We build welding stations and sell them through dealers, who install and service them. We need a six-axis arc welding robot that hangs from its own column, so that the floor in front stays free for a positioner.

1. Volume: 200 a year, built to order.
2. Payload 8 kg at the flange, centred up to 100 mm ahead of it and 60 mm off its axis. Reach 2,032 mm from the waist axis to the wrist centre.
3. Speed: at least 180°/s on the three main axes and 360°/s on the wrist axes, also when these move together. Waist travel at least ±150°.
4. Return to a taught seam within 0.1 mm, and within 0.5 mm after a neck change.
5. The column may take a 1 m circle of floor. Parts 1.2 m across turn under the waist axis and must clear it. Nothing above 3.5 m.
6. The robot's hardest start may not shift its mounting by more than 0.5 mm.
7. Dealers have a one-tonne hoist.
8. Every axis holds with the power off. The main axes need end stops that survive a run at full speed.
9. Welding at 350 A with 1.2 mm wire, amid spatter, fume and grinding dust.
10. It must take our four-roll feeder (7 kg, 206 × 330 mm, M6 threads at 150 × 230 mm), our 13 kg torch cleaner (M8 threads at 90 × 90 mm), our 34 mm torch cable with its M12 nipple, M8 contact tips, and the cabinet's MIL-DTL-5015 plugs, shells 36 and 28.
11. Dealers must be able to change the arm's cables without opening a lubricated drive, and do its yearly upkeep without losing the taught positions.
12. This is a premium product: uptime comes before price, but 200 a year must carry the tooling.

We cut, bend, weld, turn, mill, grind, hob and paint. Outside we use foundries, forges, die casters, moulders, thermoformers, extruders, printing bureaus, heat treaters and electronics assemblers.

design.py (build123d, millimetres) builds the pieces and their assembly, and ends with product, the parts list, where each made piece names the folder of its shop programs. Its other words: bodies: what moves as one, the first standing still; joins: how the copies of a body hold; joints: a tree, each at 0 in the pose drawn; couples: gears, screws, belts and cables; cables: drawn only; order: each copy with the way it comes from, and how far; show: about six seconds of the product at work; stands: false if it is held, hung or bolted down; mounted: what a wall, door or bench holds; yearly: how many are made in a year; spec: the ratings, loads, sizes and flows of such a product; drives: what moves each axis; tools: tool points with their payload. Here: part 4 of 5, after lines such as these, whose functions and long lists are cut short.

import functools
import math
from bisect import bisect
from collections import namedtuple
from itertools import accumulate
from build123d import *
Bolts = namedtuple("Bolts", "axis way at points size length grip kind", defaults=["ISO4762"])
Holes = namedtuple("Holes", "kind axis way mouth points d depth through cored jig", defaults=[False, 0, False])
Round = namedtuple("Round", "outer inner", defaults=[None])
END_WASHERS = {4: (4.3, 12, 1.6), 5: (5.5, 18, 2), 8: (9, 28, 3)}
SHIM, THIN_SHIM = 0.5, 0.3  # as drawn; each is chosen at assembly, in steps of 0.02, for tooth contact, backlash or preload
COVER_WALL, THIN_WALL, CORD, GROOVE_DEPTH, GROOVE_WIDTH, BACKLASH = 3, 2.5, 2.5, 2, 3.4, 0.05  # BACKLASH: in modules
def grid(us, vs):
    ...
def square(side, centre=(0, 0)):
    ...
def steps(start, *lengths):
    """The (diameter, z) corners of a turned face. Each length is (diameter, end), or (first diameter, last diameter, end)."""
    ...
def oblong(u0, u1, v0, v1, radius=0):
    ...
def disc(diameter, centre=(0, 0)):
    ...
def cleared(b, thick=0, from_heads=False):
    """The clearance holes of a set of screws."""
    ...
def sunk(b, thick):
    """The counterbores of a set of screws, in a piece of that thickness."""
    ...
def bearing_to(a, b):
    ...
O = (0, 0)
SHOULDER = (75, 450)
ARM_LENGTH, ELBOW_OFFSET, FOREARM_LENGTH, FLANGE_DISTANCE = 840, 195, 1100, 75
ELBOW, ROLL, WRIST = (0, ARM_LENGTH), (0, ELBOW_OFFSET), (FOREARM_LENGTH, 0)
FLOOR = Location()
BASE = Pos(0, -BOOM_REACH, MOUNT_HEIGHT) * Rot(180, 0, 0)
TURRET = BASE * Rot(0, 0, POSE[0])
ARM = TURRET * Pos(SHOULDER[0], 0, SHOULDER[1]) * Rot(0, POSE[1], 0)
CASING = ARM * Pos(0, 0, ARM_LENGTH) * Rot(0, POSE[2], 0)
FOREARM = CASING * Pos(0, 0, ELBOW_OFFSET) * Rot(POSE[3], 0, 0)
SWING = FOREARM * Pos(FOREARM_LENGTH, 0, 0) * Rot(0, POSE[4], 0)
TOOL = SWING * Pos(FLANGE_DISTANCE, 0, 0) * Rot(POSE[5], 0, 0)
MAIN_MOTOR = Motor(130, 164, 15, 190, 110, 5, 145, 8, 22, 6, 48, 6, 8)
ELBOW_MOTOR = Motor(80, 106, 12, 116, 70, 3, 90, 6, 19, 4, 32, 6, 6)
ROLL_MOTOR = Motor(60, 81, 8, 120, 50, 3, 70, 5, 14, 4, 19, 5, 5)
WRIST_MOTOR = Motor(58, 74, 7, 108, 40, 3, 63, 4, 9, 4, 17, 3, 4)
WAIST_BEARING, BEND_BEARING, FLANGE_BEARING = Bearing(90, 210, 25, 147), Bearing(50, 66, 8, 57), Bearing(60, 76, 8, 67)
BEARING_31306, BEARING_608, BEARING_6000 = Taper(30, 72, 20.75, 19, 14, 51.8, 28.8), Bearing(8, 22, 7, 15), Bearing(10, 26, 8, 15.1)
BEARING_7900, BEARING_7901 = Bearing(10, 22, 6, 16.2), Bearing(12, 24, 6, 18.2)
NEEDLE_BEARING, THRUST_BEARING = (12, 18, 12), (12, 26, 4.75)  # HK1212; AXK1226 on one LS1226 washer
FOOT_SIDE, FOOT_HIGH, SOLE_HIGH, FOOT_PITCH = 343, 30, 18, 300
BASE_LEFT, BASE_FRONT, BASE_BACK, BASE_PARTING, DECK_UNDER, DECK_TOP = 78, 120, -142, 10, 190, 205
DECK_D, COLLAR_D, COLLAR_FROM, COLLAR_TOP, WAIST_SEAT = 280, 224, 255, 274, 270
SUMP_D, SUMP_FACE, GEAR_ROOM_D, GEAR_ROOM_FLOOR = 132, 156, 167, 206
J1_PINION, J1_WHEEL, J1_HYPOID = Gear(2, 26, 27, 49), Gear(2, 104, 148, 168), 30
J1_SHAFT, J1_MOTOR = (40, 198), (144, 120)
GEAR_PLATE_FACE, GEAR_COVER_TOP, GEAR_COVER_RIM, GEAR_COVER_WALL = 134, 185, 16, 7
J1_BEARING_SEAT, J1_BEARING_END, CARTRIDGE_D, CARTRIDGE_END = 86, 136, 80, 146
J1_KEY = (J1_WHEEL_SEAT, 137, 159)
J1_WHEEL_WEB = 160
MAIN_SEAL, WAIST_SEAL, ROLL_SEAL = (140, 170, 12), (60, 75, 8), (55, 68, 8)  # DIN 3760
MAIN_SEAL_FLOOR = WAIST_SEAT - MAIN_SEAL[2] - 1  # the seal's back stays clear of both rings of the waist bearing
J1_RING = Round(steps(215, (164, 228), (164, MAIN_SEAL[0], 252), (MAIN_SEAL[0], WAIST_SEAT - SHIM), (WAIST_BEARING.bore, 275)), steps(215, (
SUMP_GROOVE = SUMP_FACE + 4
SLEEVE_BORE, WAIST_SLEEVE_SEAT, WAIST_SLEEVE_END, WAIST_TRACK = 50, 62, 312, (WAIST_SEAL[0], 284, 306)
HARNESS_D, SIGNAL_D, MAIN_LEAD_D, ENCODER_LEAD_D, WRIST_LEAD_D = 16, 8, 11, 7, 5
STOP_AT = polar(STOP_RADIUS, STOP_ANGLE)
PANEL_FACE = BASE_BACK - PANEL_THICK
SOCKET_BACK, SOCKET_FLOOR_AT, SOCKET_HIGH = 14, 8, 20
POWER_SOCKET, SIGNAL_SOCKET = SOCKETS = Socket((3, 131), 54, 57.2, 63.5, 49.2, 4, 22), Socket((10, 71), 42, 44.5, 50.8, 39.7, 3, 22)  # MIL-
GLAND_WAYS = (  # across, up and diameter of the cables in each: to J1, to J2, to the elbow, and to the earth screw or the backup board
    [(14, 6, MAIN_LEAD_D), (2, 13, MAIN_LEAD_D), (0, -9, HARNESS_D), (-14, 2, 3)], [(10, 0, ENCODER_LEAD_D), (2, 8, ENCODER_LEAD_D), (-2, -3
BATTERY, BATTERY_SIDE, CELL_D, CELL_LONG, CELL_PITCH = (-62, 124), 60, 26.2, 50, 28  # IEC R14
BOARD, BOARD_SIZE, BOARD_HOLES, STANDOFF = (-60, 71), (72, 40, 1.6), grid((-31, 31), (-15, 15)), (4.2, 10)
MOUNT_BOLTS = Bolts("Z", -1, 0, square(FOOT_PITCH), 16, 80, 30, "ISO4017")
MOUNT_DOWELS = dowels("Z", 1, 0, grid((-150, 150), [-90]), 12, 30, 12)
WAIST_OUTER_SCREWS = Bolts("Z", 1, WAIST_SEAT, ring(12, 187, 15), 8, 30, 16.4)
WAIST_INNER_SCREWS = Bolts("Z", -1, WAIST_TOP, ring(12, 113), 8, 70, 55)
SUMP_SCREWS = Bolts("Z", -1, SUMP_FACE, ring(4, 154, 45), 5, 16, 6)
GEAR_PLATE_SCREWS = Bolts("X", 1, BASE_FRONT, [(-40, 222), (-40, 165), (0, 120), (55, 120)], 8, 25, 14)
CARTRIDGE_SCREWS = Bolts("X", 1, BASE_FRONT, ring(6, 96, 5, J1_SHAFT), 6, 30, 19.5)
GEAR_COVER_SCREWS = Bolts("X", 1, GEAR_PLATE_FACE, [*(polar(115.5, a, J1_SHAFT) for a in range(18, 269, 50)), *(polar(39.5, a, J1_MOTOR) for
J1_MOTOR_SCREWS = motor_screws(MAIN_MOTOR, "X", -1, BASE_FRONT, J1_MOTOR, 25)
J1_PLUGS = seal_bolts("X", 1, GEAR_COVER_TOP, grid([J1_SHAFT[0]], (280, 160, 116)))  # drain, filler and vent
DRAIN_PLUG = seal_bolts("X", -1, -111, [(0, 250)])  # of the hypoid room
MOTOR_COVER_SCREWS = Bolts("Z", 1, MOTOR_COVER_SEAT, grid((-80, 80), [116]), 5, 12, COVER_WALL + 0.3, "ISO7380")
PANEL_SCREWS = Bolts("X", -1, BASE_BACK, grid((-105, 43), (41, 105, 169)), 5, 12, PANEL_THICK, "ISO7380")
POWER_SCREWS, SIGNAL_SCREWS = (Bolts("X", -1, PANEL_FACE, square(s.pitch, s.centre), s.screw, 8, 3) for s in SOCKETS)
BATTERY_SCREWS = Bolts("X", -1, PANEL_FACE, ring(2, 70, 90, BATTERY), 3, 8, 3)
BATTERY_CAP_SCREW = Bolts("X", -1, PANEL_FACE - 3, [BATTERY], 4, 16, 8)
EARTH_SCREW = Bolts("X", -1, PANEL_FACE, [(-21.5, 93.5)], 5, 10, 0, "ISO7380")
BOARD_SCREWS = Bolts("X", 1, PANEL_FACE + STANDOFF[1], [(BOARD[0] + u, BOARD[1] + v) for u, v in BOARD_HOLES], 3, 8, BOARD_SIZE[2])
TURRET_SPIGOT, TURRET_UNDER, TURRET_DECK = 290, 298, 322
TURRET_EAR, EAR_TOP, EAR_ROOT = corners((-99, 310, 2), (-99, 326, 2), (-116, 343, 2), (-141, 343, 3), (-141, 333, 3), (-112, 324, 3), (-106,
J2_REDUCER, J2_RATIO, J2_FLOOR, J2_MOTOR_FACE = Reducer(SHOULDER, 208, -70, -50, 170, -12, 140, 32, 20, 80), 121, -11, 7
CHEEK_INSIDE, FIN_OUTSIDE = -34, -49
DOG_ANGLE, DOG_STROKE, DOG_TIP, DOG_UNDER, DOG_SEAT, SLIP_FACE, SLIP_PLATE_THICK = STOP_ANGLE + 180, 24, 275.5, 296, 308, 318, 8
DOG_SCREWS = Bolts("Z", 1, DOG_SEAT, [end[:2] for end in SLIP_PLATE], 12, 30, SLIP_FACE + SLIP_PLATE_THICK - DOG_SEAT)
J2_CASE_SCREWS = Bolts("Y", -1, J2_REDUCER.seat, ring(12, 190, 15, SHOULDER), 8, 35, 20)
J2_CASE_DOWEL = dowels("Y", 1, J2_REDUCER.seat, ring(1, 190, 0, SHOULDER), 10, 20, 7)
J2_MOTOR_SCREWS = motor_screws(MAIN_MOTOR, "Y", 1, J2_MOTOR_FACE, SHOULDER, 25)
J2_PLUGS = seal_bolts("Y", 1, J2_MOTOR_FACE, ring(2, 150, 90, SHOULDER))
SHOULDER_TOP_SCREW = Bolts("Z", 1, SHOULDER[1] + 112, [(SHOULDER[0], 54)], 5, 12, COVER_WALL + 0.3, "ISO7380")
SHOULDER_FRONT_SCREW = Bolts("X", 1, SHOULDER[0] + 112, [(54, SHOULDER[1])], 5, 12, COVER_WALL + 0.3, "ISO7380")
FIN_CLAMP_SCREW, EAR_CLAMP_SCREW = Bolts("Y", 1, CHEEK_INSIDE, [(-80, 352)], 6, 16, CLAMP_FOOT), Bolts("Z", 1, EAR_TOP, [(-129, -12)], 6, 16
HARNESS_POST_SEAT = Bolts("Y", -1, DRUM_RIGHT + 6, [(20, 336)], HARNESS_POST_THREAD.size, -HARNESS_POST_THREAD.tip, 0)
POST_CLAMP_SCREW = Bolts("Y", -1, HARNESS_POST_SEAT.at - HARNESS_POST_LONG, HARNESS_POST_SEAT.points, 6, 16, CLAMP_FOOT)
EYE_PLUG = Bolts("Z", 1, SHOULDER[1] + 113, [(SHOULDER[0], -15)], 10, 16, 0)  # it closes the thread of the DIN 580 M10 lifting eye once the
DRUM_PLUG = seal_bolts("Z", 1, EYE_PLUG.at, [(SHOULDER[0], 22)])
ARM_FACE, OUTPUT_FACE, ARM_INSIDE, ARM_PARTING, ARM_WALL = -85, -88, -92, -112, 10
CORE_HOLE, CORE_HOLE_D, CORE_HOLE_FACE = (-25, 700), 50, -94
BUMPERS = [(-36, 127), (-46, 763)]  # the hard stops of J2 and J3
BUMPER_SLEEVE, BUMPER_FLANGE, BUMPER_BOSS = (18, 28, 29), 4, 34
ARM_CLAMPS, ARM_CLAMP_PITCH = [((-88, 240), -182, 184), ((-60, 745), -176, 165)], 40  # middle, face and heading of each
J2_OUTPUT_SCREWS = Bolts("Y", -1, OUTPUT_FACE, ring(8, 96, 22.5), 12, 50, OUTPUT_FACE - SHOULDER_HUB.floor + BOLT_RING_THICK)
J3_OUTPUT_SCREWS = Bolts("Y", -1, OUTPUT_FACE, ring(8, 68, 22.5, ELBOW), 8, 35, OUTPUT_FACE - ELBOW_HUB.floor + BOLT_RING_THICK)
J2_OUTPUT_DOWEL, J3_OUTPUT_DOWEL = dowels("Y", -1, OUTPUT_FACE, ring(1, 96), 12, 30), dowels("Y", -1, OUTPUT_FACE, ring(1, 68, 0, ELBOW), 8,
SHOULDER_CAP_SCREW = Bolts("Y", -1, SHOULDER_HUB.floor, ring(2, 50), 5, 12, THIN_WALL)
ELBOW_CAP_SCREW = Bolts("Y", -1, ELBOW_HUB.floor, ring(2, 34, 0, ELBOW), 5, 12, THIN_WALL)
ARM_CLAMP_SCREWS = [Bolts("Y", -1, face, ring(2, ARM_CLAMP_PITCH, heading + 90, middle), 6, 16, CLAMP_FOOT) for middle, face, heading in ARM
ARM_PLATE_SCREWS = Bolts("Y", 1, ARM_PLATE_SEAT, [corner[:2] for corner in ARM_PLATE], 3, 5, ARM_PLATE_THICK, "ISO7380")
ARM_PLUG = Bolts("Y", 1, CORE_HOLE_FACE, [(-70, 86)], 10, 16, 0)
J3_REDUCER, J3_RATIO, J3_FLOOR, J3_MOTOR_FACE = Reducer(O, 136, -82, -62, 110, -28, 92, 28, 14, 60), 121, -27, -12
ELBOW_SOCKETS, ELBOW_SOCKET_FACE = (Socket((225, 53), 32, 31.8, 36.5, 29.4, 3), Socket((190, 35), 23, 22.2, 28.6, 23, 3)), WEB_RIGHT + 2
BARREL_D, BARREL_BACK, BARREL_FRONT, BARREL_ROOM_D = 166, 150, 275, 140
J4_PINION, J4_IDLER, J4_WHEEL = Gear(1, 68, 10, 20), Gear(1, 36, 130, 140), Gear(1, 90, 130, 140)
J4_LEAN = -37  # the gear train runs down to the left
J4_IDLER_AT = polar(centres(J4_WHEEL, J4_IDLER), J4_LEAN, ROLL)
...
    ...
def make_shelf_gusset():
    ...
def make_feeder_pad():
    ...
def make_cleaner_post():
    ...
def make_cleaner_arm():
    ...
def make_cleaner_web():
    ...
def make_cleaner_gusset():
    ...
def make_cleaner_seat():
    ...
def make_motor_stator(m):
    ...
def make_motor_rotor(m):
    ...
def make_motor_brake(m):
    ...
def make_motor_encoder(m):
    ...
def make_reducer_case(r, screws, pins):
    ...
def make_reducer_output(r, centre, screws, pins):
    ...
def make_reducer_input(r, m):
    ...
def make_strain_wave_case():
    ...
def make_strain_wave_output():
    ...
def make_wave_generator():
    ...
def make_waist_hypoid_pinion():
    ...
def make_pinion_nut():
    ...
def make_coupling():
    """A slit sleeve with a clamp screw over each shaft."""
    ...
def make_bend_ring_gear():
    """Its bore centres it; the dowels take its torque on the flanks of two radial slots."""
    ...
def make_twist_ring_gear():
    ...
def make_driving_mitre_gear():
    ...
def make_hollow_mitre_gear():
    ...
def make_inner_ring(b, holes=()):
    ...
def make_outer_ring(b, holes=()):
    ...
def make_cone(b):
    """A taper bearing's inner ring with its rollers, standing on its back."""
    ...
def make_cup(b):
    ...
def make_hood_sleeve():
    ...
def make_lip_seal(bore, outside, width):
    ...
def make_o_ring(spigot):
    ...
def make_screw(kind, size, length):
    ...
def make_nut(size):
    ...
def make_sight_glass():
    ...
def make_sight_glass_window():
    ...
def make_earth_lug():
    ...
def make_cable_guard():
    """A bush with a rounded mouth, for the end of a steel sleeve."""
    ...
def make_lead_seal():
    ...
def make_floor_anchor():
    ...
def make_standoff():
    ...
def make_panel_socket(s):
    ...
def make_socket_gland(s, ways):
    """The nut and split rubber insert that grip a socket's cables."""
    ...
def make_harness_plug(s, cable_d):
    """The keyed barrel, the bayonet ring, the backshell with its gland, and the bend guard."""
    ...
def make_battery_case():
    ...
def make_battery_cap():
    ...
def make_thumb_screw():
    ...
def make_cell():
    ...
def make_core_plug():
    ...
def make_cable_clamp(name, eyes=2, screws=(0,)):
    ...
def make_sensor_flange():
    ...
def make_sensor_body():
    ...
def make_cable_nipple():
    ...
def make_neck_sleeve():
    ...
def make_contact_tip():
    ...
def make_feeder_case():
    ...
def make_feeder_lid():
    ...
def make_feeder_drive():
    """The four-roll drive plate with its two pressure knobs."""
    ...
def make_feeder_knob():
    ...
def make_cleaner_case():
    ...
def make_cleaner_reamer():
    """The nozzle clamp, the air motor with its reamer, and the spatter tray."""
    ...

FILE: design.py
def make_cleaner_cutter():
    with BuildPart() as p:
        prism("Y", oblong(-502, -445, 2030, 2100, 10), CLEANER_Y - 35, CLEANER_Y + 35)
        turn(Round(steps(1850, (30, 1930), (46, 1950), (24, 2035))), Pos(-472, CLEANER_Y, 0), lead=3)
        drill(cleared(CUTTER_SCREWS), sunk(CUTTER_SCREWS, 57))
    return p.part


def make_cleaner_bottle():
    with BuildPart() as p:
        prism("Y", oblong(-700, -628, 2012, 2088, 8), CLEANER_Y - 66, CLEANER_Y - 16)
        prism("Y", oblong(-631, -628, 1994, 2030), CLEANER_Y - 66, CLEANER_Y - 16)
        drill(cleared(BOTTLE_SCREWS))
    return p.part


def make_balancer_link():
    """The snap link in the jib's last eye, and the hook under it."""
    with BuildPart() as p:
        with BuildLine(Plane.XZ) as path:
            CenterArc((0, LINK_TOP), LINK_RADIUS, 0, 180)
            CenterArc((0, LINK_BOTTOM), LINK_RADIUS, 180, 180)
            for x in (-LINK_RADIUS, LINK_RADIUS):
                Line((x, LINK_TOP), (x, LINK_BOTTOM))
        sweep(sketch("Z", -50, disc(6, (LINK_RADIUS, 0))), path.wire())
        turn(Round(steps(-200, (14, -185), (7, -124), (12, -108))))
    return p.part


def make_balancer_case():
    with BuildPart() as p:
        add(tapered("Y", BALANCER, [(-24, 0), (24, 0)], 6, 6))
        drill(Holes("bore", "Y", -1, -24, [(0, -216)], 12, 48), Holes("bore", "Y", -1, -24, grid((-14, 14), [-333]), 7, 3))
    return p.part


def make_balancer_drum():
    with BuildPart() as p:
        add(tapered("Y", BALANCER_PANEL, [(-27, -2), (-24, 0)]))
    return p.part


def make_balancer_saddle():
    """The rope's end with its stop ball, and the sleeve that carries the torch cable."""
    with BuildPart() as p:
        turn(Round(steps(-SADDLE_DROP, (10, -395), (20, -375), (4, -350))), lead=3)
        place = Pos(0, 0, -SADDLE_DROP) * Rot(0, 90 + SADDLE_SLOPE, 0)
        turn(Round(steps(-35, (TORCH_CABLE_D + 12, 35))), place, lead=2)
        turn(Round(steps(-40, (TORCH_CABLE_D + 2, 40))), place, CUT)
    return p.part


# ---------------------------------------------------------------- where each copy sits

JOINED = ("base", "turret", "lower arm", "elbow", "forearm", "swing body", "flange")
J1_MESH, WRIST_MESH = bearing_to(J1_MOTOR, J1_SHAFT), [bearing_to(a, b) for a, b in zip(WRIST_MOTORS, WRIST_SHAFTS)]
J1_ROTOR = BASE * along("X", 1, J1_MOTOR, BASE_FRONT, J1_MESH)
J1_PINION_SHAFT = BASE * along("X", 1, J1_SHAFT, 0, J1_MESH + 180 / J1_WHEEL.teeth)
J2_ROTOR, J3_ROTOR = TURRET * along("Y", -1, SHOULDER, J2_MOTOR_FACE, 180), CASING * along("Y", -1, O, J3_MOTOR_FACE)
J4_ROTOR = CASING * along("X", -1, J4_MOTOR, BARREL_BACK, J4_LEAN - 90)
J4_IDLER_SHAFT, J4_INPUT = CASING * along("X", 1, J4_IDLER_AT, 0, J4_LEAN + 180 / J4_IDLER.teeth), CASING * along("X", 1, ROLL, 0, J4_LEAN)
J5_ROTOR, J6_ROTOR = (FOREARM * along("X", 1, centre, SPUR_CASE_BACK, mesh) for centre, mesh in zip(WRIST_MOTORS, WRIST_MESH))
J5_SHAFT, J6_SHAFT = (FOREARM * along("X", 1, centre, 0, mesh + 180 / WRIST_WHEEL.teeth) for centre, mesh in zip(WRIST_SHAFTS, WRIST_MESH))
CROSS, FLANGE = SWING * along("Y", -1, turn=180 / MITRE_TEETH), TOOL * along("X")
CAP, DOG = FOREARM * along("Y", -1, WRIST, WRIST_OUTSIDE), TURRET * Rot(0, 0, DOG_ANGLE)
EARTH = BASE * along("X", 1, EARTH_SCREW.points[0], BASE_BACK, 15)
JIB_SOCKET, GUIDE_SOCKET = Pos(*JIB_FOOT) * Rot(0, 0, JIB_SCREW_SIDE), Pos(*GUIDE_FOOT) * GUIDE_KEY

Drive = namedtuple("Drive", "name motor body case rotor")
DRIVES = {
    "J1": Drive("Main", MAIN_MOTOR, "base", BASE * along("X", 1, J1_MOTOR, BASE_FRONT, 180), J1_ROTOR),
    "J2": Drive("Main", MAIN_MOTOR, "turret", J2_ROTOR, J2_ROTOR),
    "J3": Drive("Elbow", ELBOW_MOTOR, "elbow", J3_ROTOR, J3_ROTOR),
    "J4": Drive("Roll", ROLL_MOTOR, "elbow", J4_ROTOR, J4_ROTOR),
    "J5": Drive("Wrist", WRIST_MOTOR, "forearm", FOREARM * along("X", 1, WRIST_MOTORS[0], SPUR_CASE_BACK, 180), J5_ROTOR),
    "J6": Drive("Wrist", WRIST_MOTOR, "forearm", FOREARM * along("X", 1, WRIST_MOTORS[1], SPUR_CASE_BACK, 180), J6_ROTOR),
}
MOTOR_PARTS = ("stator", "rotor", "brake", "encoder")


def on(body, *places):
    return [(body, place) for place in places]


def end_screw(size, length, at, washer=True):
    return Bolts("Z", 1, at, [O], size, length, *((END_WASHERS[size][2], "ISO7380") if washer else (0, "ISO4762")))


def rings(name, inner_body, outer_body, *places):
    return {f"{name} inner ring": on(inner_body, *places), f"{name} outer ring": on(outer_body, *places)}


PLACES = {
    **{name: on("base", FLOOR) for name in (
        "Column foot", "Column tube", "Column flange", "Boom flange", "Boom", "Boom end plate", "Boom cap", "Jib plate", "Guide arm", "Feeder hanger", "Feeder shelf", "Shelf gusset", "Feeder pad",
        "Cleaner post", "Cleaner arm", "Cleaner web", "Cleaner gusset", "Cleaner seat", "Feeder case", "Feeder lid", "Feeder drive", "Cleaner case", "Cleaner reamer", "Cleaner cutter", "Cleaner bottle")},
    "Foot gusset": on("base", *(Rot(0, 0, a) * Pos(COLUMN_D / 2, 0, COLUMN_FOOT) for a in GUSSETS)),
    "Head gusset": on("base", *(Rot(0, 0, a) * Pos(COLUMN_D / 2, 0, COLUMN_TOP) for a in GUSSETS)),
    "Boom rib": on("base", *(Rot(0, 0, a) * Pos(BOOM.wide / 2, y, BOOM_UNDER) for a in (0, 180) for y in RIB_PLACES)),
    "Floor anchor": on("base", *(Pos(*point) for point in ANCHORS.points)), "Post socket": on("base", JIB_SOCKET, GUIDE_SOCKET),
    "Jib": on("base", JIB), "Jib eye": on("base", *JIB_EYES), "Guide post": on("base", GUIDE_POST), "Guide bow": on("base", BOW * Rot(0, 90, 0)),
    **{f"Balancer {part}": on("base", HANGER if part == "link" else HANGER * Rot(0, 0, -90 - JIB_SWING)) for part in ("link", "case", "drum", "saddle")},
    "Feeder knob": on("base", *(along("Y", -1, point, SHELF_FRONT) for point in FEEDER_KNOBS)),
    "Feeder bush": on("base", *(along("Z", -1, point, SHELF_TOP - SHELF_THICK) for point in FEEDER_SCREWS.points)),
    "Washer M6": on("base", *(along("Z", -1, point, SHELF_TOP - SHELF_THICK - FEEDER_BUSH_COLLAR) for point in FEEDER_SCREWS.points)),
    **{name: on("base", BASE) for name in ("Mounting plate", "Base", "Waist gear plate", "Waist gear cover", "Waist motor cover", "Sump plate", "Waist sleeve", "Connector plate")},
    "Stop block": on("base", BASE * Pos(*STOP_AT, COLLAR_TOP)), "Stop dog": on("turret", DOG), "Slip plate": on("turret", DOG),
    "Main seal": on("base", BASE * Pos(0, 0, MAIN_SEAL_FLOOR)),
    "Cable guard": [("base", BASE * Pos(0, 0, WAIST_SLEEVE_END)), ("forearm", FOREARM * along("X", -1, O, ROLL_SLEEVE_BACK)), ("base", BASE * along("Z", -1, O, SUMP_FACE - SUMP_SCREWS.grip))],
    "Sump O-ring": on("base", BASE * Pos(0, 0, SUMP_GROOVE + GROOVE_WIDTH / 2)),
    "Backup board": on("base", BASE * along("X", 1, BOARD, BOARD_SCREWS.at)),
    "Standoff": on("base", *(BASE * along("X", 1, point, PANEL_FACE) for point in BOARD_SCREWS.points)),
    "Power socket": on("base", BASE * along("X", -1, POWER_SOCKET.centre, PANEL_FACE)), "Signal socket": on("base", BASE * along("X", -1, SIGNAL_SOCKET.centre, PANEL_FACE)),
    **{f"{name} gland": on("base", BASE * along("X", 1, s.centre, PANEL_FACE + SOCKET_BACK)) for name, s in zip(("Power", "Signal"), SOCKETS)},
    "Battery case": on("base", BASE * along("X", -1, BATTERY, PANEL_FACE, 90)), "Battery cap": on("base", BASE * along("X", -1, BATTERY, BATTERY_CAP_SCREW.at)),
    "Thumb screw": on("base", BASE * along("X", -1, BATTERY, BATTERY_CAP_SCREW.at - BATTERY_CAP_SCREW.grip)),
    "Cell": on("base", *(BASE * along("X", way, point, BATTERY_CAP_SCREW.at + CELL_LONG * (way < 0)) for point, way in zip(square(CELL_PITCH, BATTERY), (1, -1, 1, -1)))),
    **rings("Waist bearing", "turret", "base", BASE * Pos(0, 0, WAIST_SEAT)), "Waist bearing inner ring": on("turret", TURRET * Pos(0, 0, WAIST_SEAT)),
    **rings("Pinion bearing", "J1 shaft", "base", J1_PINION_SHAFT * along("Z", 1, O, J1_BEARING_SEAT), J1_PINION_SHAFT * along("Z", -1, O, J1_BEARING_END)),
    "Pinion cartridge": on("base", BASE * along("X", 1, J1_SHAFT)), **{name: on("base", BASE * along("X", 1, J1_SHAFT, GEAR_COVER_TOP)) for name in ("Sight glass", "Sight glass window")},
    "Waist pinion shim": on("J1 shaft", J1_PINION_SHAFT * Pos(0, 0, J1_BEARING_SEAT - SHIM)), "Pinion nut": on("J1 shaft", J1_PINION_SHAFT * Pos(0, 0, J1_WHEEL_WEB)),
    **{name: on("J1 shaft", J1_PINION_SHAFT) for name in ("Waist hypoid pinion", "Pinion spacer", "Waist key", "Waist wheel")}, "Waist pinion": on("J1 rotor", J1_ROTOR),
    **{name: on("turret", TURRET) for name in ("Turret", "Waist ring gear", "Ring gear shim", "Shoulder cover", "Shoulder reducer case")},
    "Waist seal": on("turret", TURRET * Pos(0, 0, TURRET_SPIGOT)),
    "Shoulder O-ring": on("turret", TURRET * along("Y", 1, SHOULDER, J2_REDUCER.seat + 8 + GROOVE_WIDTH / 2)),
    "Shoulder reducer input": on("J2 rotor", J2_ROTOR), "Elbow reducer input": on("J3 rotor", J3_ROTOR),
    **{name: on("lower arm", ARM) for name in ("Lower arm", "Arm plate", "Shoulder cap", "Elbow cap", "Shoulder bolt ring", "Elbow bolt ring", "Shoulder reducer output", "Elbow reducer output")},
    "Bumper": on("lower arm", *(ARM * along("Y", 1, point, ARM_FACE, 90) for point in BUMPERS)),
    "Bumper sleeve": on("lower arm", *(ARM * along("Y", 1, point, ARM_FACE + BUMPER_FLANGE) for point in BUMPERS)),
    "Core plug": on("lower arm", ARM * along("Y", 1, CORE_HOLE, CORE_HOLE_FACE)),
    "Arm clamp": on("lower arm", *(ARM * along("Y", -1, *clamp) for clamp in ARM_CLAMPS)), "Harness post": on("turret", TURRET * along("Y", -1, HARNESS_POST_SEAT.points[0], HARNESS_POST_SEAT.at)),
    "Cable clamp": on("turret", TURRET * along("Y", 1, FIN_CLAMP_SCREW.points[0], CHEEK_INSIDE, 70), TURRET * along("Y", -1, POST_CLAMP_SCREW.points[0], POST_CLAMP_SCREW.at, 115)),
    "Lead clamp": on("turret", TURRET * along("Z", 1, EAR_CLAMP_SCREW.points[0], EAR_TOP, 90)),
    "Wrist lead clamp": on("elbow", CASING * along("X", -1, REAR_CLAMP_SCREW.points[0], ROLL_COVER_BACK)),
    **{name: on("elbow", CASING) for name in ("Elbow housing", "Elbow reducer case", "Elbow cover", "Roll motor cover", "Roll motor plate", "Rear cover", "Strain wave case")},
    **{name: on("elbow", CASING * along("Y", -1, s.centre, ELBOW_SOCKET_FACE)) for kind, s in zip(("Power", "Signal"), ELBOW_SOCKETS) for name in (f"Elbow {kind.lower()} socket", f"{kind} plug")},
    "Elbow O-ring": on("elbow", CASING * along("Y", 1, O, J3_REDUCER.seat + 8 + GROOVE_WIDTH / 2)),
    "Roll seal": on("elbow", CASING * along("X", -1, ROLL, ROLL_COVER_FLOOR)), "Idler pin": on("elbow", J4_IDLER_SHAFT),
    **rings("Idler bearing", "elbow", "J4 idler", J4_IDLER_SHAFT * Pos(0, 0, IDLER_BEARING)),
    "Roll idler": on("J4 idler", J4_IDLER_SHAFT), "Roll pinion": on("J4 rotor", J4_ROTOR), "Roll wheel": on("J4 input", J4_INPUT), "Wave generator": on("J4 input", J4_INPUT),
    **{name: on("forearm", FOREARM) for name in ("Forearm", "Strain wave output", "Forearm cover", "Lead seal", "Spur case", "Wrist housing")},
    "Roll sleeve": on("forearm", FOREARM * along("X")),
    "Wrist cap": on("forearm", CAP), "Wrist O-ring": on("forearm", CAP * Pos(0, 0, WRIST_CAP_GROOVE + GROOVE_WIDTH / 2)),
    "Bend clamp ring": on("forearm", FOREARM * along("Y", -1, WRIST, BEND_FACE)),
    "Wrist pinion": [("J5 rotor", J5_ROTOR), ("J6 rotor", J6_ROTOR)], "Drive shaft": [("J5 shaft", J5_SHAFT), ("J6 shaft", J6_SHAFT)],
    "Shaft bearing inner ring": [("J5 shaft", J5_SHAFT * Pos(0, 0, SHAFT_BEARING_AT)), ("J6 shaft", J6_SHAFT * Pos(0, 0, SHAFT_BEARING_AT))],
    "Shaft bearing outer ring": on("forearm", *(shaft * Pos(0, 0, SHAFT_BEARING_AT) for shaft in (J5_SHAFT, J6_SHAFT))),

    **{name: on("forearm", *(shaft * Pos(0, 0, x) for shaft in (J5_SHAFT, J6_SHAFT) for x in places)) for name, places in PINION_STACK.items()},
    "Pinion seal": on("forearm", *(FOREARM * along("X", -1, centre, FOREARM_END + PINION_SEAL[2]) for centre in WRIST_SHAFTS)),
    "Coupling": [(shaft, FOREARM * along("X", 1, centre, COUPLING_AT)) for shaft, centre in zip(("J5 shaft", "J6 shaft"), WRIST_SHAFTS)],
    **rings("Wrist bearing", "J6 cross shaft", "swing body", CROSS * Pos(0, 0, CROSS_BEARING)),
    "Cross shim": on("J6 cross shaft", *(CROSS * Pos(0, 0, z) for z in (CROSS_BEARING - THIN_SHIM, CROSS_BEARING_END))), "Cap shim": on("J6 cross shaft", CROSS * Pos(0, 0, CAP_BEARING - THIN_SHIM)),
    "Bend shim": on("swing body", SWING * along("Y", -1, O, BEND_FACE)), "Flange shim": on("flange", SWING * along("X", -1, O, FLANGE_SEAT)),
    "Bend hypoid pinion": on("J5 shaft", J5_SHAFT), "Twist hypoid pinion": on("J6 shaft", J6_SHAFT),
    **rings("Bend bearing", "swing body", "forearm", SWING * along("Y", 1, O, BEND_FACE)),
    **{name: on("swing body", SWING) for name in ("Swing body", "Gear hood", "Flange retainer")},
    "Bend ring gear": on("swing body", SWING * along("Y", -1)),
    **{name: on("J6 cross shaft", CROSS) for name in ("Cross shaft", "Twist ring gear", "Driving mitre gear", *CROSS_KEYS)},
    **rings("Cap bearing", "J6 cross shaft", "forearm", CROSS * Pos(0, 0, CAP_BEARING)),
    "Hood seal": on("swing body", SWING * along("X", -1, O, HOOD_FLOOR)), "Hood sleeve": on("flange", SWING * along("X", -1, O, HOOD_SLEEVE_END)),
    "Bend seal": on("forearm", FOREARM * along("Y", 1, WRIST, BEND_SEAL_FLOOR)), "Bend track ring": on("swing body", SWING * along("Y", -1)),
    "Flange seal": on("swing body", SWING * along("X", 1, O, FLANGE_SEAL_FLOOR)),
    **rings("Flange bearing", "flange", "swing body", SWING * along("X", 1, O, FLANGE_SEAT)),
    "Hollow mitre gear": on("flange", FLANGE * Pos(0, 0, -FLANGE_DISTANCE)),
    **{name: on("flange", FLANGE) for name in ("Tool flange", "Insulator", "Sensor flange", "Sensor body")},
    "Torch bracket": on("flange", TOOL),
    **{name: on("flange", TORCH) for name in ("Torch saddle", "Torch handle", "Torch body", "Body liner", "Torch core", "Cable nipple", "Neck plug", "Neck ring", "Neck nut", "Neck jacket")},
    "Torch neck": on("flange", TORCH * Pos(0, 0, NECK_START)), "Neck sleeve": on("flange", TORCH * Pos(0, 0, SLEEVE_FROM)),
    "Neck O-ring": on("flange", TORCH * Pos(0, 0, PLUG_GROOVE + GROOVE_WIDTH / 2)),
    **{name: on("flange", NOSE) for name in ("Tip holder", "Nozzle bush", "Gas nozzle")}, "Contact tip": on("flange", NOSE * Pos(0, 0, TIP_SEAT)),
    "Lock nut M16": on("base", *(BASE * Pos(*point, FOOT_HIGH) for point in MOUNT_BOLTS.points)), "Nut M20": on("base", Pos(*JACK_SCREW.points[0], COLUMN_FOOT)),
    "Nut M8": on("base", *(socket * along("X", 1, POST_SCREW.points[0], POST_SCREW.at) for socket in (JIB_SOCKET, GUIDE_SOCKET))),
    "Earth lug": on("base", EARTH), "Nut M5": on("base", EARTH * Pos(0, 0, 1)),
}
# Cap screws are of class 12.9. Screws without a lock nut have a nylon patch, which locks them and seals a thread that runs into a gear room. Flat joints of gear rooms take liquid gasket
FASTENINGS = {  # the body, the frame and the set of screws or dowels
    "jack": ("base", FLOOR, JACK_SCREW), "head": ("base", FLOOR, HEAD_BOLTS), "head dowels": ("base", FLOOR, HEAD_DOWELS), "jib plate": ("base", FLOOR, JIB_SCREWS),
    "jib": ("base", JIB_SOCKET, POST_SCREW), "guide": ("base", GUIDE_SOCKET, POST_SCREW), "feeder": ("base", FLOOR, FEEDER_SCREWS), "cleaner": ("base", FLOOR, CLEANER_SCREWS),
    "feeder drive": ("base", FLOOR, FEEDER_DRIVE_SCREWS), "feeder lid": ("base", FLOOR, FEEDER_LID_SCREWS),
    "reamer": ("base", FLOOR, REAMER_SCREWS), "cutter": ("base", FLOOR, CUTTER_SCREWS), "bottle": ("base", FLOOR, BOTTLE_SCREWS),
    "mount": ("base", BASE, MOUNT_BOLTS), "waist outer": ("base", BASE, WAIST_OUTER_SCREWS), "sump": ("base", BASE, SUMP_SCREWS), "gear plate": ("base", BASE, GEAR_PLATE_SCREWS),
    "gear cover": ("base", BASE, GEAR_COVER_SCREWS), "J1 motor": ("base", BASE, J1_MOTOR_SCREWS), "J1 plugs": ("base", BASE, J1_PLUGS),
    "motor cover": ("base", BASE, MOTOR_COVER_SCREWS), "panel": ("base", BASE, PANEL_SCREWS), "power": ("base", BASE, POWER_SCREWS), "signal": ("base", BASE, SIGNAL_SCREWS), "battery": ("base", BASE, BATTERY_SCREWS),
    "mount dowels": ("base", BASE, MOUNT_DOWELS), "cartridge": ("base", BASE, CARTRIDGE_SCREWS), "drain": ("base", BASE, DRAIN_PLUG),
    "earth": ("base", BASE, EARTH_SCREW), "board": ("base", BASE, BOARD_SCREWS),
    "J1 pinion": ("J1 rotor", J1_ROTOR, end_screw(8, 20, J1_PINION.end)),
    "waist inner": ("turret", TURRET, WAIST_INNER_SCREWS), "stop dog": ("turret", DOG, DOG_SCREWS), "J2 case": ("turret", TURRET, J2_CASE_SCREWS),
    "J2 motor": ("turret", TURRET, J2_MOTOR_SCREWS), "J2 plugs": ("turret", TURRET, J2_PLUGS), "shoulder top": ("turret", TURRET, SHOULDER_TOP_SCREW),
    "shoulder front": ("turret", TURRET, SHOULDER_FRONT_SCREW), "J2 input": ("J2 rotor", J2_ROTOR, end_screw(8, 45, J2_REDUCER.gear_end, washer=False)),
    "J2 case dowel": ("turret", TURRET, J2_CASE_DOWEL), "fin clamp": ("turret", TURRET, FIN_CLAMP_SCREW), "ear clamp": ("turret", TURRET, EAR_CLAMP_SCREW), "eye plug": ("turret", TURRET, EYE_PLUG),
    "post clamp": ("turret", TURRET, POST_CLAMP_SCREW), "drum plug": ("turret", TURRET, DRUM_PLUG), "arm plate": ("lower arm", ARM, ARM_PLATE_SCREWS), "arm plug": ("lower arm", ARM, ARM_PLUG),
    "J2 output": ("lower arm", ARM, J2_OUTPUT_SCREWS), "J3 output": ("lower arm", ARM, J3_OUTPUT_SCREWS), "J2 dowel": ("lower arm", ARM, J2_OUTPUT_DOWEL), "J3 dowel": ("lower arm", ARM, J3_OUTPUT_DOWEL),
    "shoulder cap": ("lower arm", ARM, SHOULDER_CAP_SCREW), "elbow cap": ("lower arm", ARM, ELBOW_CAP_SCREW),
    "lower clamp": ("lower arm", ARM, ARM_CLAMP_SCREWS[0]), "upper clamp": ("lower arm", ARM, ARM_CLAMP_SCREWS[1]),
    "J3 case": ("elbow", CASING, J3_CASE_SCREWS), "J3 motor": ("elbow", CASING, J3_MOTOR_SCREWS), "J3 plugs": ("elbow", CASING, J3_PLUGS),
    "J3 input": ("J3 rotor", J3_ROTOR, end_screw(6, 40, J3_REDUCER.gear_end, washer=False)), "J4 case": ("elbow", CASING, J4_CASE_SCREWS), "J4 motor": ("elbow", CASING, J4_MOTOR_SCREWS),
    "rear cover": ("elbow", CASING, ROLL_CASE_SCREWS), "rear lobe": ("elbow", CASING, ROLL_LOBE_SCREWS), "rear dowels": ("elbow", CASING, ROLL_CASE_DOWELS),
    "J4 plug": ("elbow", CASING, J4_PLUG), "elbow cover": ("elbow", CASING, ELBOW_COVER_SCREWS), "roll cover": ("elbow", CASING, ROLL_MOTOR_COVER_SCREWS),
    "elbow sockets": ("elbow", CASING, ELBOW_SOCKET_SCREWS), "rear clamp": ("elbow", CASING, REAR_CLAMP_SCREW),
    "J3 case dowel": ("elbow", CASING, J3_CASE_DOWEL), "barrel plugs": ("elbow", CASING * BARREL_SIDE, BARREL_PLUGS),
    "idler": ("elbow", CASING * along("X", -1, J4_IDLER_AT, IDLER_BEARING), end_screw(4, 10, 0)),
    "J4 wheel": ("J4 input", J4_INPUT, J4_WHEEL_SCREWS), "J4 pinion": ("J4 rotor", J4_ROTOR, end_screw(5, 12, J4_PINION.end)),
    "J4 output": ("forearm", FOREARM, J4_OUTPUT_SCREWS), "wrist": ("forearm", FOREARM, WRIST_SCREWS), "wrist dowels": ("forearm", FOREARM, WRIST_DOWELS),
    "spur case": ("forearm", FOREARM, SPUR_CASE_SCREWS), "J5 motor": ("forearm", FOREARM, J5_MOTOR_SCREWS),
    "J6 motor": ("forearm", FOREARM, J6_MOTOR_SCREWS), "bay cover": ("forearm", FOREARM, BAY_COVER_SCREWS), "bend clamp": ("forearm", FOREARM, BEND_CLAMP_SCREWS),
    "wrist cap": ("forearm", FOREARM, WRIST_CAP_SCREWS), "wrist plug": ("forearm", FOREARM, WRIST_PLUG),
    "tube plug": ("forearm", FOREARM * TUBE_SIDE, TUBE_PLUG), "floor plugs": ("forearm", FOREARM, FLOOR_PLUGS),
    "J5 pinion": ("J5 rotor", J5_ROTOR, end_screw(4, 10, WRIST_PINION.end)), "J6 pinion": ("J6 rotor", J6_ROTOR, end_screw(4, 10, WRIST_PINION.end)),
    "J5 ring": ("swing body", SWING, J5_RING_SCREWS), "retainer": ("swing body", SWING, RETAINER_SCREWS), "hood": ("swing body", SWING, HOOD_SCREWS),
    "J6 ring": ("J6 cross shaft", CROSS, end_screw(4, 10, CAP_BEARING_END)), "J5 dowels": ("swing body", SWING, J5_RING_DOWELS),
    "hood rim": ("swing body", SWING, HOOD_RIM_SCREWS), "hood dowel": ("swing body", SWING, HOOD_DOWEL), "hood plug": ("swing body", SWING, HOOD_PLUG),
    "hollow mitre": ("flange", FLANGE, MITRE_SCREWS), "flange": ("flange", FLANGE, FLANGE_SCREWS), "flange dowel": ("flange", FLANGE, FLANGE_DOWEL),
    "sensor": ("flange", FLANGE, SENSOR_SCREWS), "bracket": ("flange", TOOL, BRACKET_SCREWS), "saddle": ("flange", TORCH, SADDLE_SCREWS), "pinch": ("flange", TORCH, PINCH_SCREW),
    "sensor dowel": ("flange", FLANGE, SENSOR_DOWEL), "bracket dowels": ("flange", TOOL, BRACKET_DOWELS), "saddle dowels": ("flange", TORCH, SADDLE_DOWELS),
    "torch key": ("flange", TORCH, TORCH_KEY), "neck pin": ("flange", TORCH, NECK_PIN), "handle left": ("flange", TORCH, HANDLE_SCREWS[0]), "handle right": ("flange", TORCH, HANDLE_SCREWS[1]),
}
SCREW_KINDS = {"ISO4762": "Cap screw M", "ISO7380": "Button screw M", "ISO10642": "Countersunk screw M", "ISO4017": "Hexagon bolt M", "ISO2338": "Dowel "}
WASHERED = ("J1 pinion", "J4 pinion", "idler", "J5 pinion", "J6 pinion", "J6 ring")


def enter(name, body, place):
    PLACES.setdefault(name, []).append((body, place))
    return f"{name}-{len(PLACES[name])}"


for axis_name, servo_drive in DRIVES.items():
    for motor_part in MOTOR_PARTS:
        enter(f"{servo_drive.name} motor {motor_part}", *((f"{axis_name} rotor", servo_drive.rotor) if motor_part == "rotor" else (servo_drive.body, servo_drive.case)))

SCREWS, SCREW_COPIES, WASHER_COPIES = {}, {}, {}
for label, (owner, frame, bolts) in FASTENINGS.items():
    screw = f"{SCREW_KINDS[bolts.kind]}{bolts.size}x{bolts.length}"
    seat = bolts.at + bolts.way * (bolts.grip - bolts.length * (bolts.kind == "ISO2338"))
    SCREWS[screw] = (bolts.kind, bolts.size, bolts.length)
    SCREW_COPIES[label] = [enter(screw, owner, frame * along(bolts.axis, bolts.way, point, seat)) for point in bolts.points]
    if label in WASHERED:
        WASHER_COPIES[label] = enter(f"End washer M{bolts.size}", owner, frame * Pos(0, 0, bolts.at))


def placed(name, piece=None):
    piece = piece or make_screw(*SCREWS[name])
    return [place * piece for _, place in PLACES[name]]


if __name__ == "__main__":
    assembly = Compound(children=[
        *placed("Column foot", make_column_foot()),  # Column foot
        *placed("Column tube", make_column_tube()),  # Column tube
        *placed("Column flange", make_column_flange()),  # Column flange
        *placed("Boom flange", make_boom_flange()),  # Boom flange
        *placed("Boom", make_boom()),  # Boom
        *placed("Boom end plate", make_boom_end_plate()),  # Boom end plate
        *placed("Boom cap", make_boom_cap()),  # Boom cap
        *placed("Jib plate", make_jib_plate()),  # Jib plate
        *placed("Guide arm", make_guide_arm()),  # Guide arm
        *placed("Feeder hanger", make_feeder_hanger()),  # Feeder hanger
        *placed("Feeder shelf", make_feeder_shelf()),  # Feeder shelf
        *placed("Feeder pad", make_feeder_pad()),  # Feeder pad
        *placed("Shelf gusset", make_shelf_gusset()),  # Shelf gusset
        *placed("Feeder bush", turned(FEEDER_BUSH)),  # Feeder bush
        *placed("Washer M6", washer(*FEEDER_WASHER)),  # Washer M6
        *placed("Cleaner post", make_cleaner_post()),  # Cleaner post
        *placed("Cleaner arm", make_cleaner_arm()),  # Cleaner arm
        *placed("Cleaner web", make_cleaner_web()),  # Cleaner web
        *placed("Cleaner gusset", make_cleaner_gusset()),  # Cleaner gusset
        *placed("Cleaner seat", make_cleaner_seat()),  # Cleaner seat
        *placed("Feeder case", make_feeder_case()),  # Feeder case
        *placed("Feeder lid", make_feeder_lid()),  # Feeder lid
        *placed("Feeder drive", make_feeder_drive()),  # Feeder drive
        *placed("Cleaner case", make_cleaner_case()),  # Cleaner case
        *placed("Cleaner reamer", make_cleaner_reamer()),  # Cleaner reamer
        *placed("Cleaner cutter", make_cleaner_cutter()),  # Cleaner cutter
        *placed("Cleaner bottle", make_cleaner_bottle()),  # Cleaner bottle
        *placed("Foot gusset", make_foot_gusset()),  # Foot gusset
        *placed("Head gusset", make_head_gusset()),  # Head gusset
        *placed("Boom rib", make_boom_rib()),  # Boom rib
        *placed("Floor anchor", make_floor_anchor()),  # Floor anchor
        *placed("Post socket", make_post_socket()),  # Post socket
        *placed("Jib", make_jib()),  # Jib
        *placed("Jib eye", make_jib_eye()),  # Jib eye
        *placed("Guide post", make_guide_post()),  # Guide post
        *placed("Guide bow", make_guide_bow()),  # Guide bow
        *placed("Balancer link", make_balancer_link()),  # Balancer link
        *placed("Balancer case", make_balancer_case()),  # Balancer case
        *placed("Balancer drum", make_balancer_drum()),  # Balancer drum
        *placed("Balancer saddle", make_balancer_saddle()),  # Balancer saddle
        *placed("Feeder knob", make_feeder_knob()),  # Feeder knob
        *placed("Mounting plate", make_mounting_plate()),  # Mounting plate
        *placed("Base", make_base()),  # Base
        *placed("Waist gear plate", make_waist_gear_plate()),  # Waist gear plate
        *placed("Waist gear cover", make_waist_gear_cover()),  # Waist gear cover
        *placed("Sight glass", make_sight_glass()),  # Sight glass
        *placed("Sight glass window", make_sight_glass_window()),  # Sight glass window
        *placed("Waist motor cover", make_waist_motor_cover()),  # Waist motor cover
        *placed("Sump plate", make_sump_plate()),  # Sump plate
        *placed("Waist sleeve", make_waist_sleeve()),  # Waist sleeve
        *placed("Stop block", make_stop_block()),  # Stop block
        *placed("Main seal", make_lip_seal(*MAIN_SEAL)),  # Main seal
        *placed("Cable guard", make_cable_guard()),  # Cable guard
        *placed("Connector plate", make_connector_plate()),  # Connector plate
        *placed("Sump O-ring", make_o_ring(SUMP_D)),  # Sump O-ring
        *placed("Backup board", make_backup_board()),  # Backup board
        *placed("Standoff", make_standoff()),  # Standoff

        *placed("Power socket", make_panel_socket(POWER_SOCKET)),  # Power socket
        *placed("Signal socket", make_panel_socket(SIGNAL_SOCKET)),  # Signal socket
        *placed("Power gland", make_socket_gland(POWER_SOCKET, GLAND_WAYS[0])),  # Power gland
        *placed("Signal gland", make_socket_gland(SIGNAL_SOCKET, GLAND_WAYS[1])),  # Signal gland
        *placed("Battery case", make_battery_case()),  # Battery case
        *placed("Battery cap", make_battery_cap()),  # Battery cap
        *placed("Thumb screw", make_thumb_screw()),  # Thumb screw
        *placed("Cell", make_cell()),  # Cell
        *placed("Waist bearing inner ring", make_inner_ring(WAIST_BEARING, [cleared(WAIST_INNER_SCREWS._replace(at=WAIST_BEARING.width))])),  # Waist bearing inner ring
        *placed("Waist bearing outer ring", make_outer_ring(WAIST_BEARING, [cleared(WAIST_OUTER_SCREWS._replace(at=0)), sunk(WAIST_OUTER_SCREWS._replace(at=0), WAIST_BEARING.width)])),  # Waist bearing outer ring
        *placed("Pinion bearing inner ring", make_cone(BEARING_31306)),  # Pinion bearing inner ring
        *placed("Pinion bearing outer ring", make_cup(BEARING_31306)),  # Pinion bearing outer ring
        *placed("Waist hypoid pinion", make_waist_hypoid_pinion()),  # Waist hypoid pinion
        *placed("Waist key", make_key(*J1_KEY)),  # Waist key
        *placed("Pinion cartridge", make_pinion_cartridge()),  # Pinion cartridge
        *placed("Pinion spacer", make_pinion_spacer()),  # Pinion spacer
        *placed("Pinion nut", make_pinion_nut()),  # Pinion nut
        *placed("Waist pinion shim", washer(*SHIMS["Waist pinion shim"])),  # Waist pinion shim
        *placed("Ring gear shim", make_ring_gear_shim()),  # Ring gear shim
        *placed("Waist wheel", make_waist_wheel()),  # Waist wheel
        *placed("Waist pinion", make_waist_pinion()),  # Waist pinion
        *placed("Turret", make_turret()),  # Turret
        *placed("Stop dog", make_stop_dog()),  # Stop dog
        *placed("Slip plate", make_slip_plate()),  # Slip plate
        *placed("Harness post", make_harness_post()),  # Harness post
        *placed("Waist ring gear", turned(J1_RING, [cleared(WAIST_INNER_SCREWS)])),  # Waist ring gear
        *placed("Shoulder cover", make_shoulder_cover()),  # Shoulder cover
        *placed("Shoulder reducer case", make_reducer_case(J2_REDUCER, J2_CASE_SCREWS, J2_CASE_DOWEL)),  # Shoulder reducer case
        *placed("Waist seal", make_lip_seal(*WAIST_SEAL)),  # Waist seal
        *placed("Shoulder O-ring", make_o_ring(J2_REDUCER.spigot)),  # Shoulder O-ring
        *placed("Shoulder reducer input", make_reducer_input(J2_REDUCER, MAIN_MOTOR)),  # Shoulder reducer input
        *placed("Elbow reducer input", make_reducer_input(J3_REDUCER, ELBOW_MOTOR)),  # Elbow reducer input
        *placed("Lower arm", make_lower_arm()),  # Lower arm
        *placed("Shoulder cap", make_shoulder_cap()),  # Shoulder cap
        *placed("Elbow cap", make_elbow_cap()),  # Elbow cap
        *placed("Shoulder reducer output", make_reducer_output(J2_REDUCER, O, J2_OUTPUT_SCREWS, J2_OUTPUT_DOWEL)),  # Shoulder reducer output
        *placed("Elbow reducer output", make_reducer_output(J3_REDUCER, ELBOW, J3_OUTPUT_SCREWS, J3_OUTPUT_DOWEL)),  # Elbow reducer output
        *placed("Bumper", make_bumper()),  # Bumper
        *placed("Bumper sleeve", washer(*BUMPER_SLEEVE)),  # Bumper sleeve
        *placed("Shoulder bolt ring", make_shoulder_bolt_ring()),  # Shoulder bolt ring
        *placed("Elbow bolt ring", make_elbow_bolt_ring()),  # Elbow bolt ring
        *placed("Core plug", make_core_plug()),  # Core plug
        *placed("Cable clamp", make_cable_clamp("Cable clamp")),  # Cable clamp
        *placed("Arm clamp", make_cable_clamp("Arm clamp", screws=(-ARM_CLAMP_PITCH / 2, ARM_CLAMP_PITCH / 2))),  # Arm clamp
        *placed("Arm plate", make_arm_plate()),  # Arm plate
        *placed("Lead clamp", make_cable_clamp("Lead clamp")),  # Lead clamp
        *placed("Wrist lead clamp", make_cable_clamp("Wrist lead clamp", 1)),  # Wrist lead clamp
        *placed("Elbow housing", make_elbow_housing()),  # Elbow housing
        *placed("Elbow reducer case", make_reducer_case(J3_REDUCER, J3_CASE_SCREWS, J3_CASE_DOWEL)),  # Elbow reducer case
        *placed("Elbow cover", make_elbow_cover()),  # Elbow cover
        *placed("Roll motor cover", make_roll_motor_cover()),  # Roll motor cover
        *placed("Roll motor plate", make_roll_motor_plate()),  # Roll motor plate
        *placed("Rear cover", make_rear_cover()),  # Rear cover
        *placed("Strain wave case", make_strain_wave_case()),  # Strain wave case
        *placed("Elbow power socket", make_panel_socket(ELBOW_SOCKETS[0])),  # Elbow power socket
        *placed("Elbow signal socket", make_panel_socket(ELBOW_SOCKETS[1])),  # Elbow signal socket
        *placed("Power plug", make_harness_plug(ELBOW_SOCKETS[0], HARNESS_D)),  # Power plug
        *placed("Signal plug", make_harness_plug(ELBOW_SOCKETS[1], SIGNAL_D)),  # Signal plug
        *placed("Elbow O-ring", make_o_ring(J3_REDUCER.spigot)),  # Elbow O-ring
        *placed("Roll seal", make_lip_seal(*ROLL_SEAL)),  # Roll seal
        *placed("Idler pin", make_idler_pin()),  # Idler pin
        *placed("Idler bearing inner ring", make_inner_ring(BEARING_608)),  # Idler bearing inner ring
        *placed("Idler bearing outer ring", make_outer_ring(BEARING_608)),  # Idler bearing outer ring
        *placed("Roll idler", make_roll_idler()),  # Roll idler
        *placed("Roll pinion", make_roll_pinion()),  # Roll pinion
        *placed("Roll wheel", make_roll_wheel()),  # Roll wheel
        *placed("Wave generator", make_wave_generator()),  # Wave generator
        *placed("Forearm", make_forearm()),  # Forearm
        *placed("Strain wave output", make_strain_wave_output()),  # Strain wave output
        *placed("Forearm cover", make_forearm_cover()),  # Forearm cover
        *placed("Spur case", make_spur_case()),  # Spur case
        *placed("Wrist housing", make_wrist_housing()),  # Wrist housing
        *placed("Roll sleeve", make_roll_sleeve()),  # Roll sleeve
        *placed("Wrist cap", make_wrist_cap()),  # Wrist cap
        *placed("Wrist O-ring", make_o_ring(WRIST_ROOM_D)),  # Wrist O-ring
        *placed("Bend clamp ring", make_bend_clamp_ring()),  # Bend clamp ring
        *placed("Wrist pinion", make_wrist_pinion()),  # Wrist pinion
        *placed("Drive shaft", make_drive_shaft()),  # Drive shaft
        *placed("Shaft bearing inner ring", make_inner_ring(BEARING_6000)),  # Shaft bearing inner ring
        *placed("Shaft bearing outer ring", make_outer_ring(BEARING_6000)),  # Shaft bearing outer ring
        *placed("Wrist bearing inner ring", make_inner_ring(BEARING_7901)),  # Wrist bearing inner ring
        *placed("Wrist bearing outer ring", make_outer_ring(BEARING_7901)),  # Wrist bearing outer ring
        *placed("Bend hypoid pinion", turned(J5_HYPOID_PINION, lead=0.3)),  # Bend hypoid pinion
        *placed("Twist hypoid pinion", turned(J6_HYPOID_PINION, lead=0.3)),  # Twist hypoid pinion
        *placed("Needle bearing", washer(*NEEDLE_BEARING)),  # Needle bearing
        *placed("Thrust bearing", washer(*THRUST_BEARING)),  # Thrust bearing
        *placed("Thrust bush", make_thrust_bush()),  # Thrust bush
        *placed("Pinion seal", make_lip_seal(*PINION_SEAL)),  # Pinion seal
        *placed("Coupling", make_coupling()),  # Coupling
        *placed("Lead seal", make_lead_seal()),  # Lead seal
        *placed("Thrust shim", washer(*SHIMS["Thrust shim"])),  # Thrust shim
        *placed("Bend shim", washer(*SHIMS["Bend shim"])),  # Bend shim
        *placed("Cross shim", washer(*SHIMS["Cross shim"])),  # Cross shim
        *placed("Cap shim", washer(*SHIMS["Cap shim"])),  # Cap shim
        *placed("Flange shim", washer(*SHIMS["Flange shim"])),  # Flange shim
        *placed("Bend bearing inner ring", make_inner_ring(BEND_BEARING)),  # Bend bearing inner ring
        *placed("Bend bearing outer ring", make_outer_ring(BEND_BEARING)),  # Bend bearing outer ring
        *placed("Swing body", make_swing_body()),  # Swing body
        *placed("Gear hood", make_gear_hood()),  # Gear hood
        *placed("Flange retainer", make_flange_retainer()),  # Flange retainer
        *placed("Bend ring gear", make_bend_ring_gear()),  # Bend ring gear
        *placed("Cross shaft", make_cross_shaft()),  # Cross shaft
        *placed("Mitre key", make_key(*CROSS_KEYS["Mitre key"])),  # Mitre key
        *placed("Twist key", make_key(*CROSS_KEYS["Twist key"])),  # Twist key
        *placed("Twist ring gear", make_twist_ring_gear()),  # Twist ring gear
        *placed("Driving mitre gear", make_driving_mitre_gear()),  # Driving mitre gear
        *placed("Cap bearing inner ring", make_inner_ring(BEARING_7900)),  # Cap bearing inner ring
        *placed("Cap bearing outer ring", make_outer_ring(BEARING_7900)),  # Cap bearing outer ring
        *placed("Hood seal", make_lip_seal(*HOOD_SEAL)),  # Hood seal
        *placed("Hood sleeve", make_hood_sleeve()),  # Hood sleeve
        *placed("Bend seal", make_lip_seal(*BEND_SEAL)),  # Bend seal
        *placed("Bend track ring", make_bend_track_ring()),  # Bend track ring
        *placed("Flange seal", make_lip_seal(*FLANGE_SEAL)),  # Flange seal
        *placed("Flange bearing inner ring", make_inner_ring(FLANGE_BEARING)),  # Flange bearing inner ring
        *placed("Flange bearing outer ring", make_outer_ring(FLANGE_BEARING)),  # Flange bearing outer ring
        *placed("Hollow mitre gear", make_hollow_mitre_gear()),  # Hollow mitre gear
        *placed("Tool flange", make_tool_flange()),  # Tool flange
        *placed("Insulator", make_insulator()),  # Insulator
        *placed("Sensor flange", make_sensor_flange()),  # Sensor flange
        *placed("Sensor body", make_sensor_body()),  # Sensor body
        *placed("Torch bracket", make_torch_bracket()),  # Torch bracket
        *placed("Torch saddle", make_torch_saddle()),  # Torch saddle
        *placed("Torch handle", make_torch_handle()),  # Torch handle
        *placed("Torch body", make_torch_body()),  # Torch body
        *placed("Cable nipple", make_cable_nipple()),  # Cable nipple
        *placed("Torch neck", make_torch_neck()),  # Torch neck
        *placed("Body liner", make_body_liner()),  # Body liner
        *placed("Torch core", make_torch_core()),  # Torch core
        *placed("Neck plug", make_neck_plug()),  # Neck plug
        *placed("Neck ring", make_neck_ring()),  # Neck ring
        *placed("Neck nut", make_neck_nut()),  # Neck nut
        *placed("Neck jacket", make_neck_jacket()),  # Neck jacket
        *placed("Neck sleeve", make_neck_sleeve()),  # Neck sleeve
        *placed("Neck O-ring", make_o_ring(PLUG_D)),  # Neck O-ring
        *placed("Tip holder", make_tip_holder()),  # Tip holder
        *placed("Nozzle bush", turned(NOZZLE_BUSH, lead=0.3)),  # Nozzle bush
        *placed("Gas nozzle", make_gas_nozzle()),  # Gas nozzle
        *placed("Contact tip", make_contact_tip()),  # Contact tip
        *placed("Lock nut M16", make_nut(16)),  # Lock nut M16
        *placed("Nut M20", make_nut(20)),  # Nut M20
        *placed("Nut M8", make_nut(8)),  # Nut M8
        *placed("Earth lug", make_earth_lug()),  # Earth lug
        *placed("Nut M5", make_nut(5)),  # Nut M5
        *placed("Main motor stator", make_motor_stator(MAIN_MOTOR)),  # Main motor stator
        *placed("Main motor rotor", make_motor_rotor(MAIN_MOTOR)),  # Main motor rotor
        *placed("Main motor brake", make_motor_brake(MAIN_MOTOR)),  # Main motor brake
        *placed("Main motor encoder", make_motor_encoder(MAIN_MOTOR)),  # Main motor encoder
        *placed("Elbow motor stator", make_motor_stator(ELBOW_MOTOR)),  # Elbow motor stator
        *placed("Elbow motor rotor", make_motor_rotor(ELBOW_MOTOR)),  # Elbow motor rotor
        *placed("Elbow motor brake", make_motor_brake(ELBOW_MOTOR)),  # Elbow motor brake
        *placed("Elbow motor encoder", make_motor_encoder(ELBOW_MOTOR)),  # Elbow motor encoder
        *placed("Roll motor stator", make_motor_stator(ROLL_MOTOR)),  # Roll motor stator
        *placed("Roll motor rotor", make_motor_rotor(ROLL_MOTOR)),  # Roll motor rotor
        *placed("Roll motor brake", make_motor_brake(ROLL_MOTOR)),  # Roll motor brake
        *placed("Roll motor encoder", make_motor_encoder(ROLL_MOTOR)),  # Roll motor encoder
        *placed("Wrist motor stator", make_motor_stator(WRIST_MOTOR)),  # Wrist motor stator
        *placed("Wrist motor rotor", make_motor_rotor(WRIST_MOTOR)),  # Wrist motor rotor
        *placed("Wrist motor brake", make_motor_brake(WRIST_MOTOR)),  # Wrist motor brake
        *placed("Wrist motor encoder", make_motor_encoder(WRIST_MOTOR)),  # Wrist motor encoder
        *placed("End washer M8", washer(*END_WASHERS[8])),  # End washer M8
        *placed("End washer M5", washer(*END_WASHERS[5])),  # End washer M5
        *placed("End washer M4", washer(*END_WASHERS[4])),  # End washer M4
        *placed("Countersunk screw M3x10"),  # Countersunk screw M3x10
        *placed("Dowel 3x8"),  # Dowel 3x8
        *placed("Dowel 4x8"),  # Dowel 4x8
        *placed("Dowel 4x12"),  # Dowel 4x12
        *placed("Dowel 4x20"),  # Dowel 4x20
        *placed("Dowel 5x16"),  # Dowel 5x16
        *placed("Dowel 8x24"),  # Dowel 8x24
        *placed("Dowel 10x20"),  # Dowel 10x20
        *placed("Dowel 12x30"),  # Dowel 12x30
        *placed("Hexagon bolt M8x20"),  # Hexagon bolt M8x20
        *placed("Hexagon bolt M8x45"),  # Hexagon bolt M8x45
        *placed("Hexagon bolt M16x80"),  # Hexagon bolt M16x80
        *placed("Hexagon bolt M20x70"),  # Hexagon bolt M20x70
        *placed("Hexagon bolt M20x260"),  # Hexagon bolt M20x260
        *placed("Cap screw M3x8"),  # Cap screw M3x8
        *placed("Cap screw M3x16"),  # Cap screw M3x16
        *placed("Cap screw M3x25"),  # Cap screw M3x25
        *placed("Cap screw M3x30"),  # Cap screw M3x30
        *placed("Cap screw M4x8"),  # Cap screw M4x8
        *placed("Cap screw M4x12"),  # Cap screw M4x12
        *placed("Cap screw M4x14"),  # Cap screw M4x14
        *placed("Cap screw M4x16"),  # Cap screw M4x16
        *placed("Cap screw M4x25"),  # Cap screw M4x25
        *placed("Cap screw M4x30"),  # Cap screw M4x30
        *placed("Cap screw M4x40"),  # Cap screw M4x40
        *placed("Cap screw M5x12"),  # Cap screw M5x12
        *placed("Cap screw M5x16"),  # Cap screw M5x16
        *placed("Cap screw M5x20"),  # Cap screw M5x20
        *placed("Cap screw M5x25"),  # Cap screw M5x25
        *placed("Cap screw M5x30"),  # Cap screw M5x30
        *placed("Cap screw M5x35"),  # Cap screw M5x35
        *placed("Cap screw M5x45"),  # Cap screw M5x45
        *placed("Cap screw M6x16"),  # Cap screw M6x16
        *placed("Cap screw M6x20"),  # Cap screw M6x20
        *placed("Cap screw M6x30"),  # Cap screw M6x30
        *placed("Cap screw M6x40"),  # Cap screw M6x40
        *placed("Cap screw M6x60"),  # Cap screw M6x60
        *placed("Cap screw M8x25"),  # Cap screw M8x25
        *placed("Cap screw M8x30"),  # Cap screw M8x30
        *placed("Cap screw M8x35"),  # Cap screw M8x35
        *placed("Cap screw M8x45"),  # Cap screw M8x45
        *placed("Cap screw M8x70"),  # Cap screw M8x70
        *placed("Cap screw M10x16"),  # Cap screw M10x16
        *placed("Cap screw M12x30"),  # Cap screw M12x30
        *placed("Cap screw M12x50"),  # Cap screw M12x50
        *placed("Button screw M3x5"),  # Button screw M3x5
        *placed("Button screw M3x10"),  # Button screw M3x10
        *placed("Button screw M4x8"),  # Button screw M4x8
        *placed("Button screw M4x10"),  # Button screw M4x10
        *placed("Button screw M4x12"),  # Button screw M4x12
        *placed("Button screw M5x10"),  # Button screw M5x10
        *placed("Button screw M5x12"),  # Button screw M5x12
        *placed("Button screw M6x6"),  # Button screw M6x6
        *placed("Button screw M8x20"),  # Button screw M8x20
    ])

# ---------------------------------------------------------------- the product

YELLOW, DARK, BLACK, WHITE = "#edbf12 paint", "#2f3a42 paint", "#15171a paint", "#e3e8ea paint"
S235, GEAR_STEEL, TOUGH_STEEL, CAST_ALLOY, BAR_ALLOY = "mild steel S235", "case-hardening steel 16MnCr5", "alloy steel 42CrMo4", "aluminium A356", "aluminium 6061-T6"
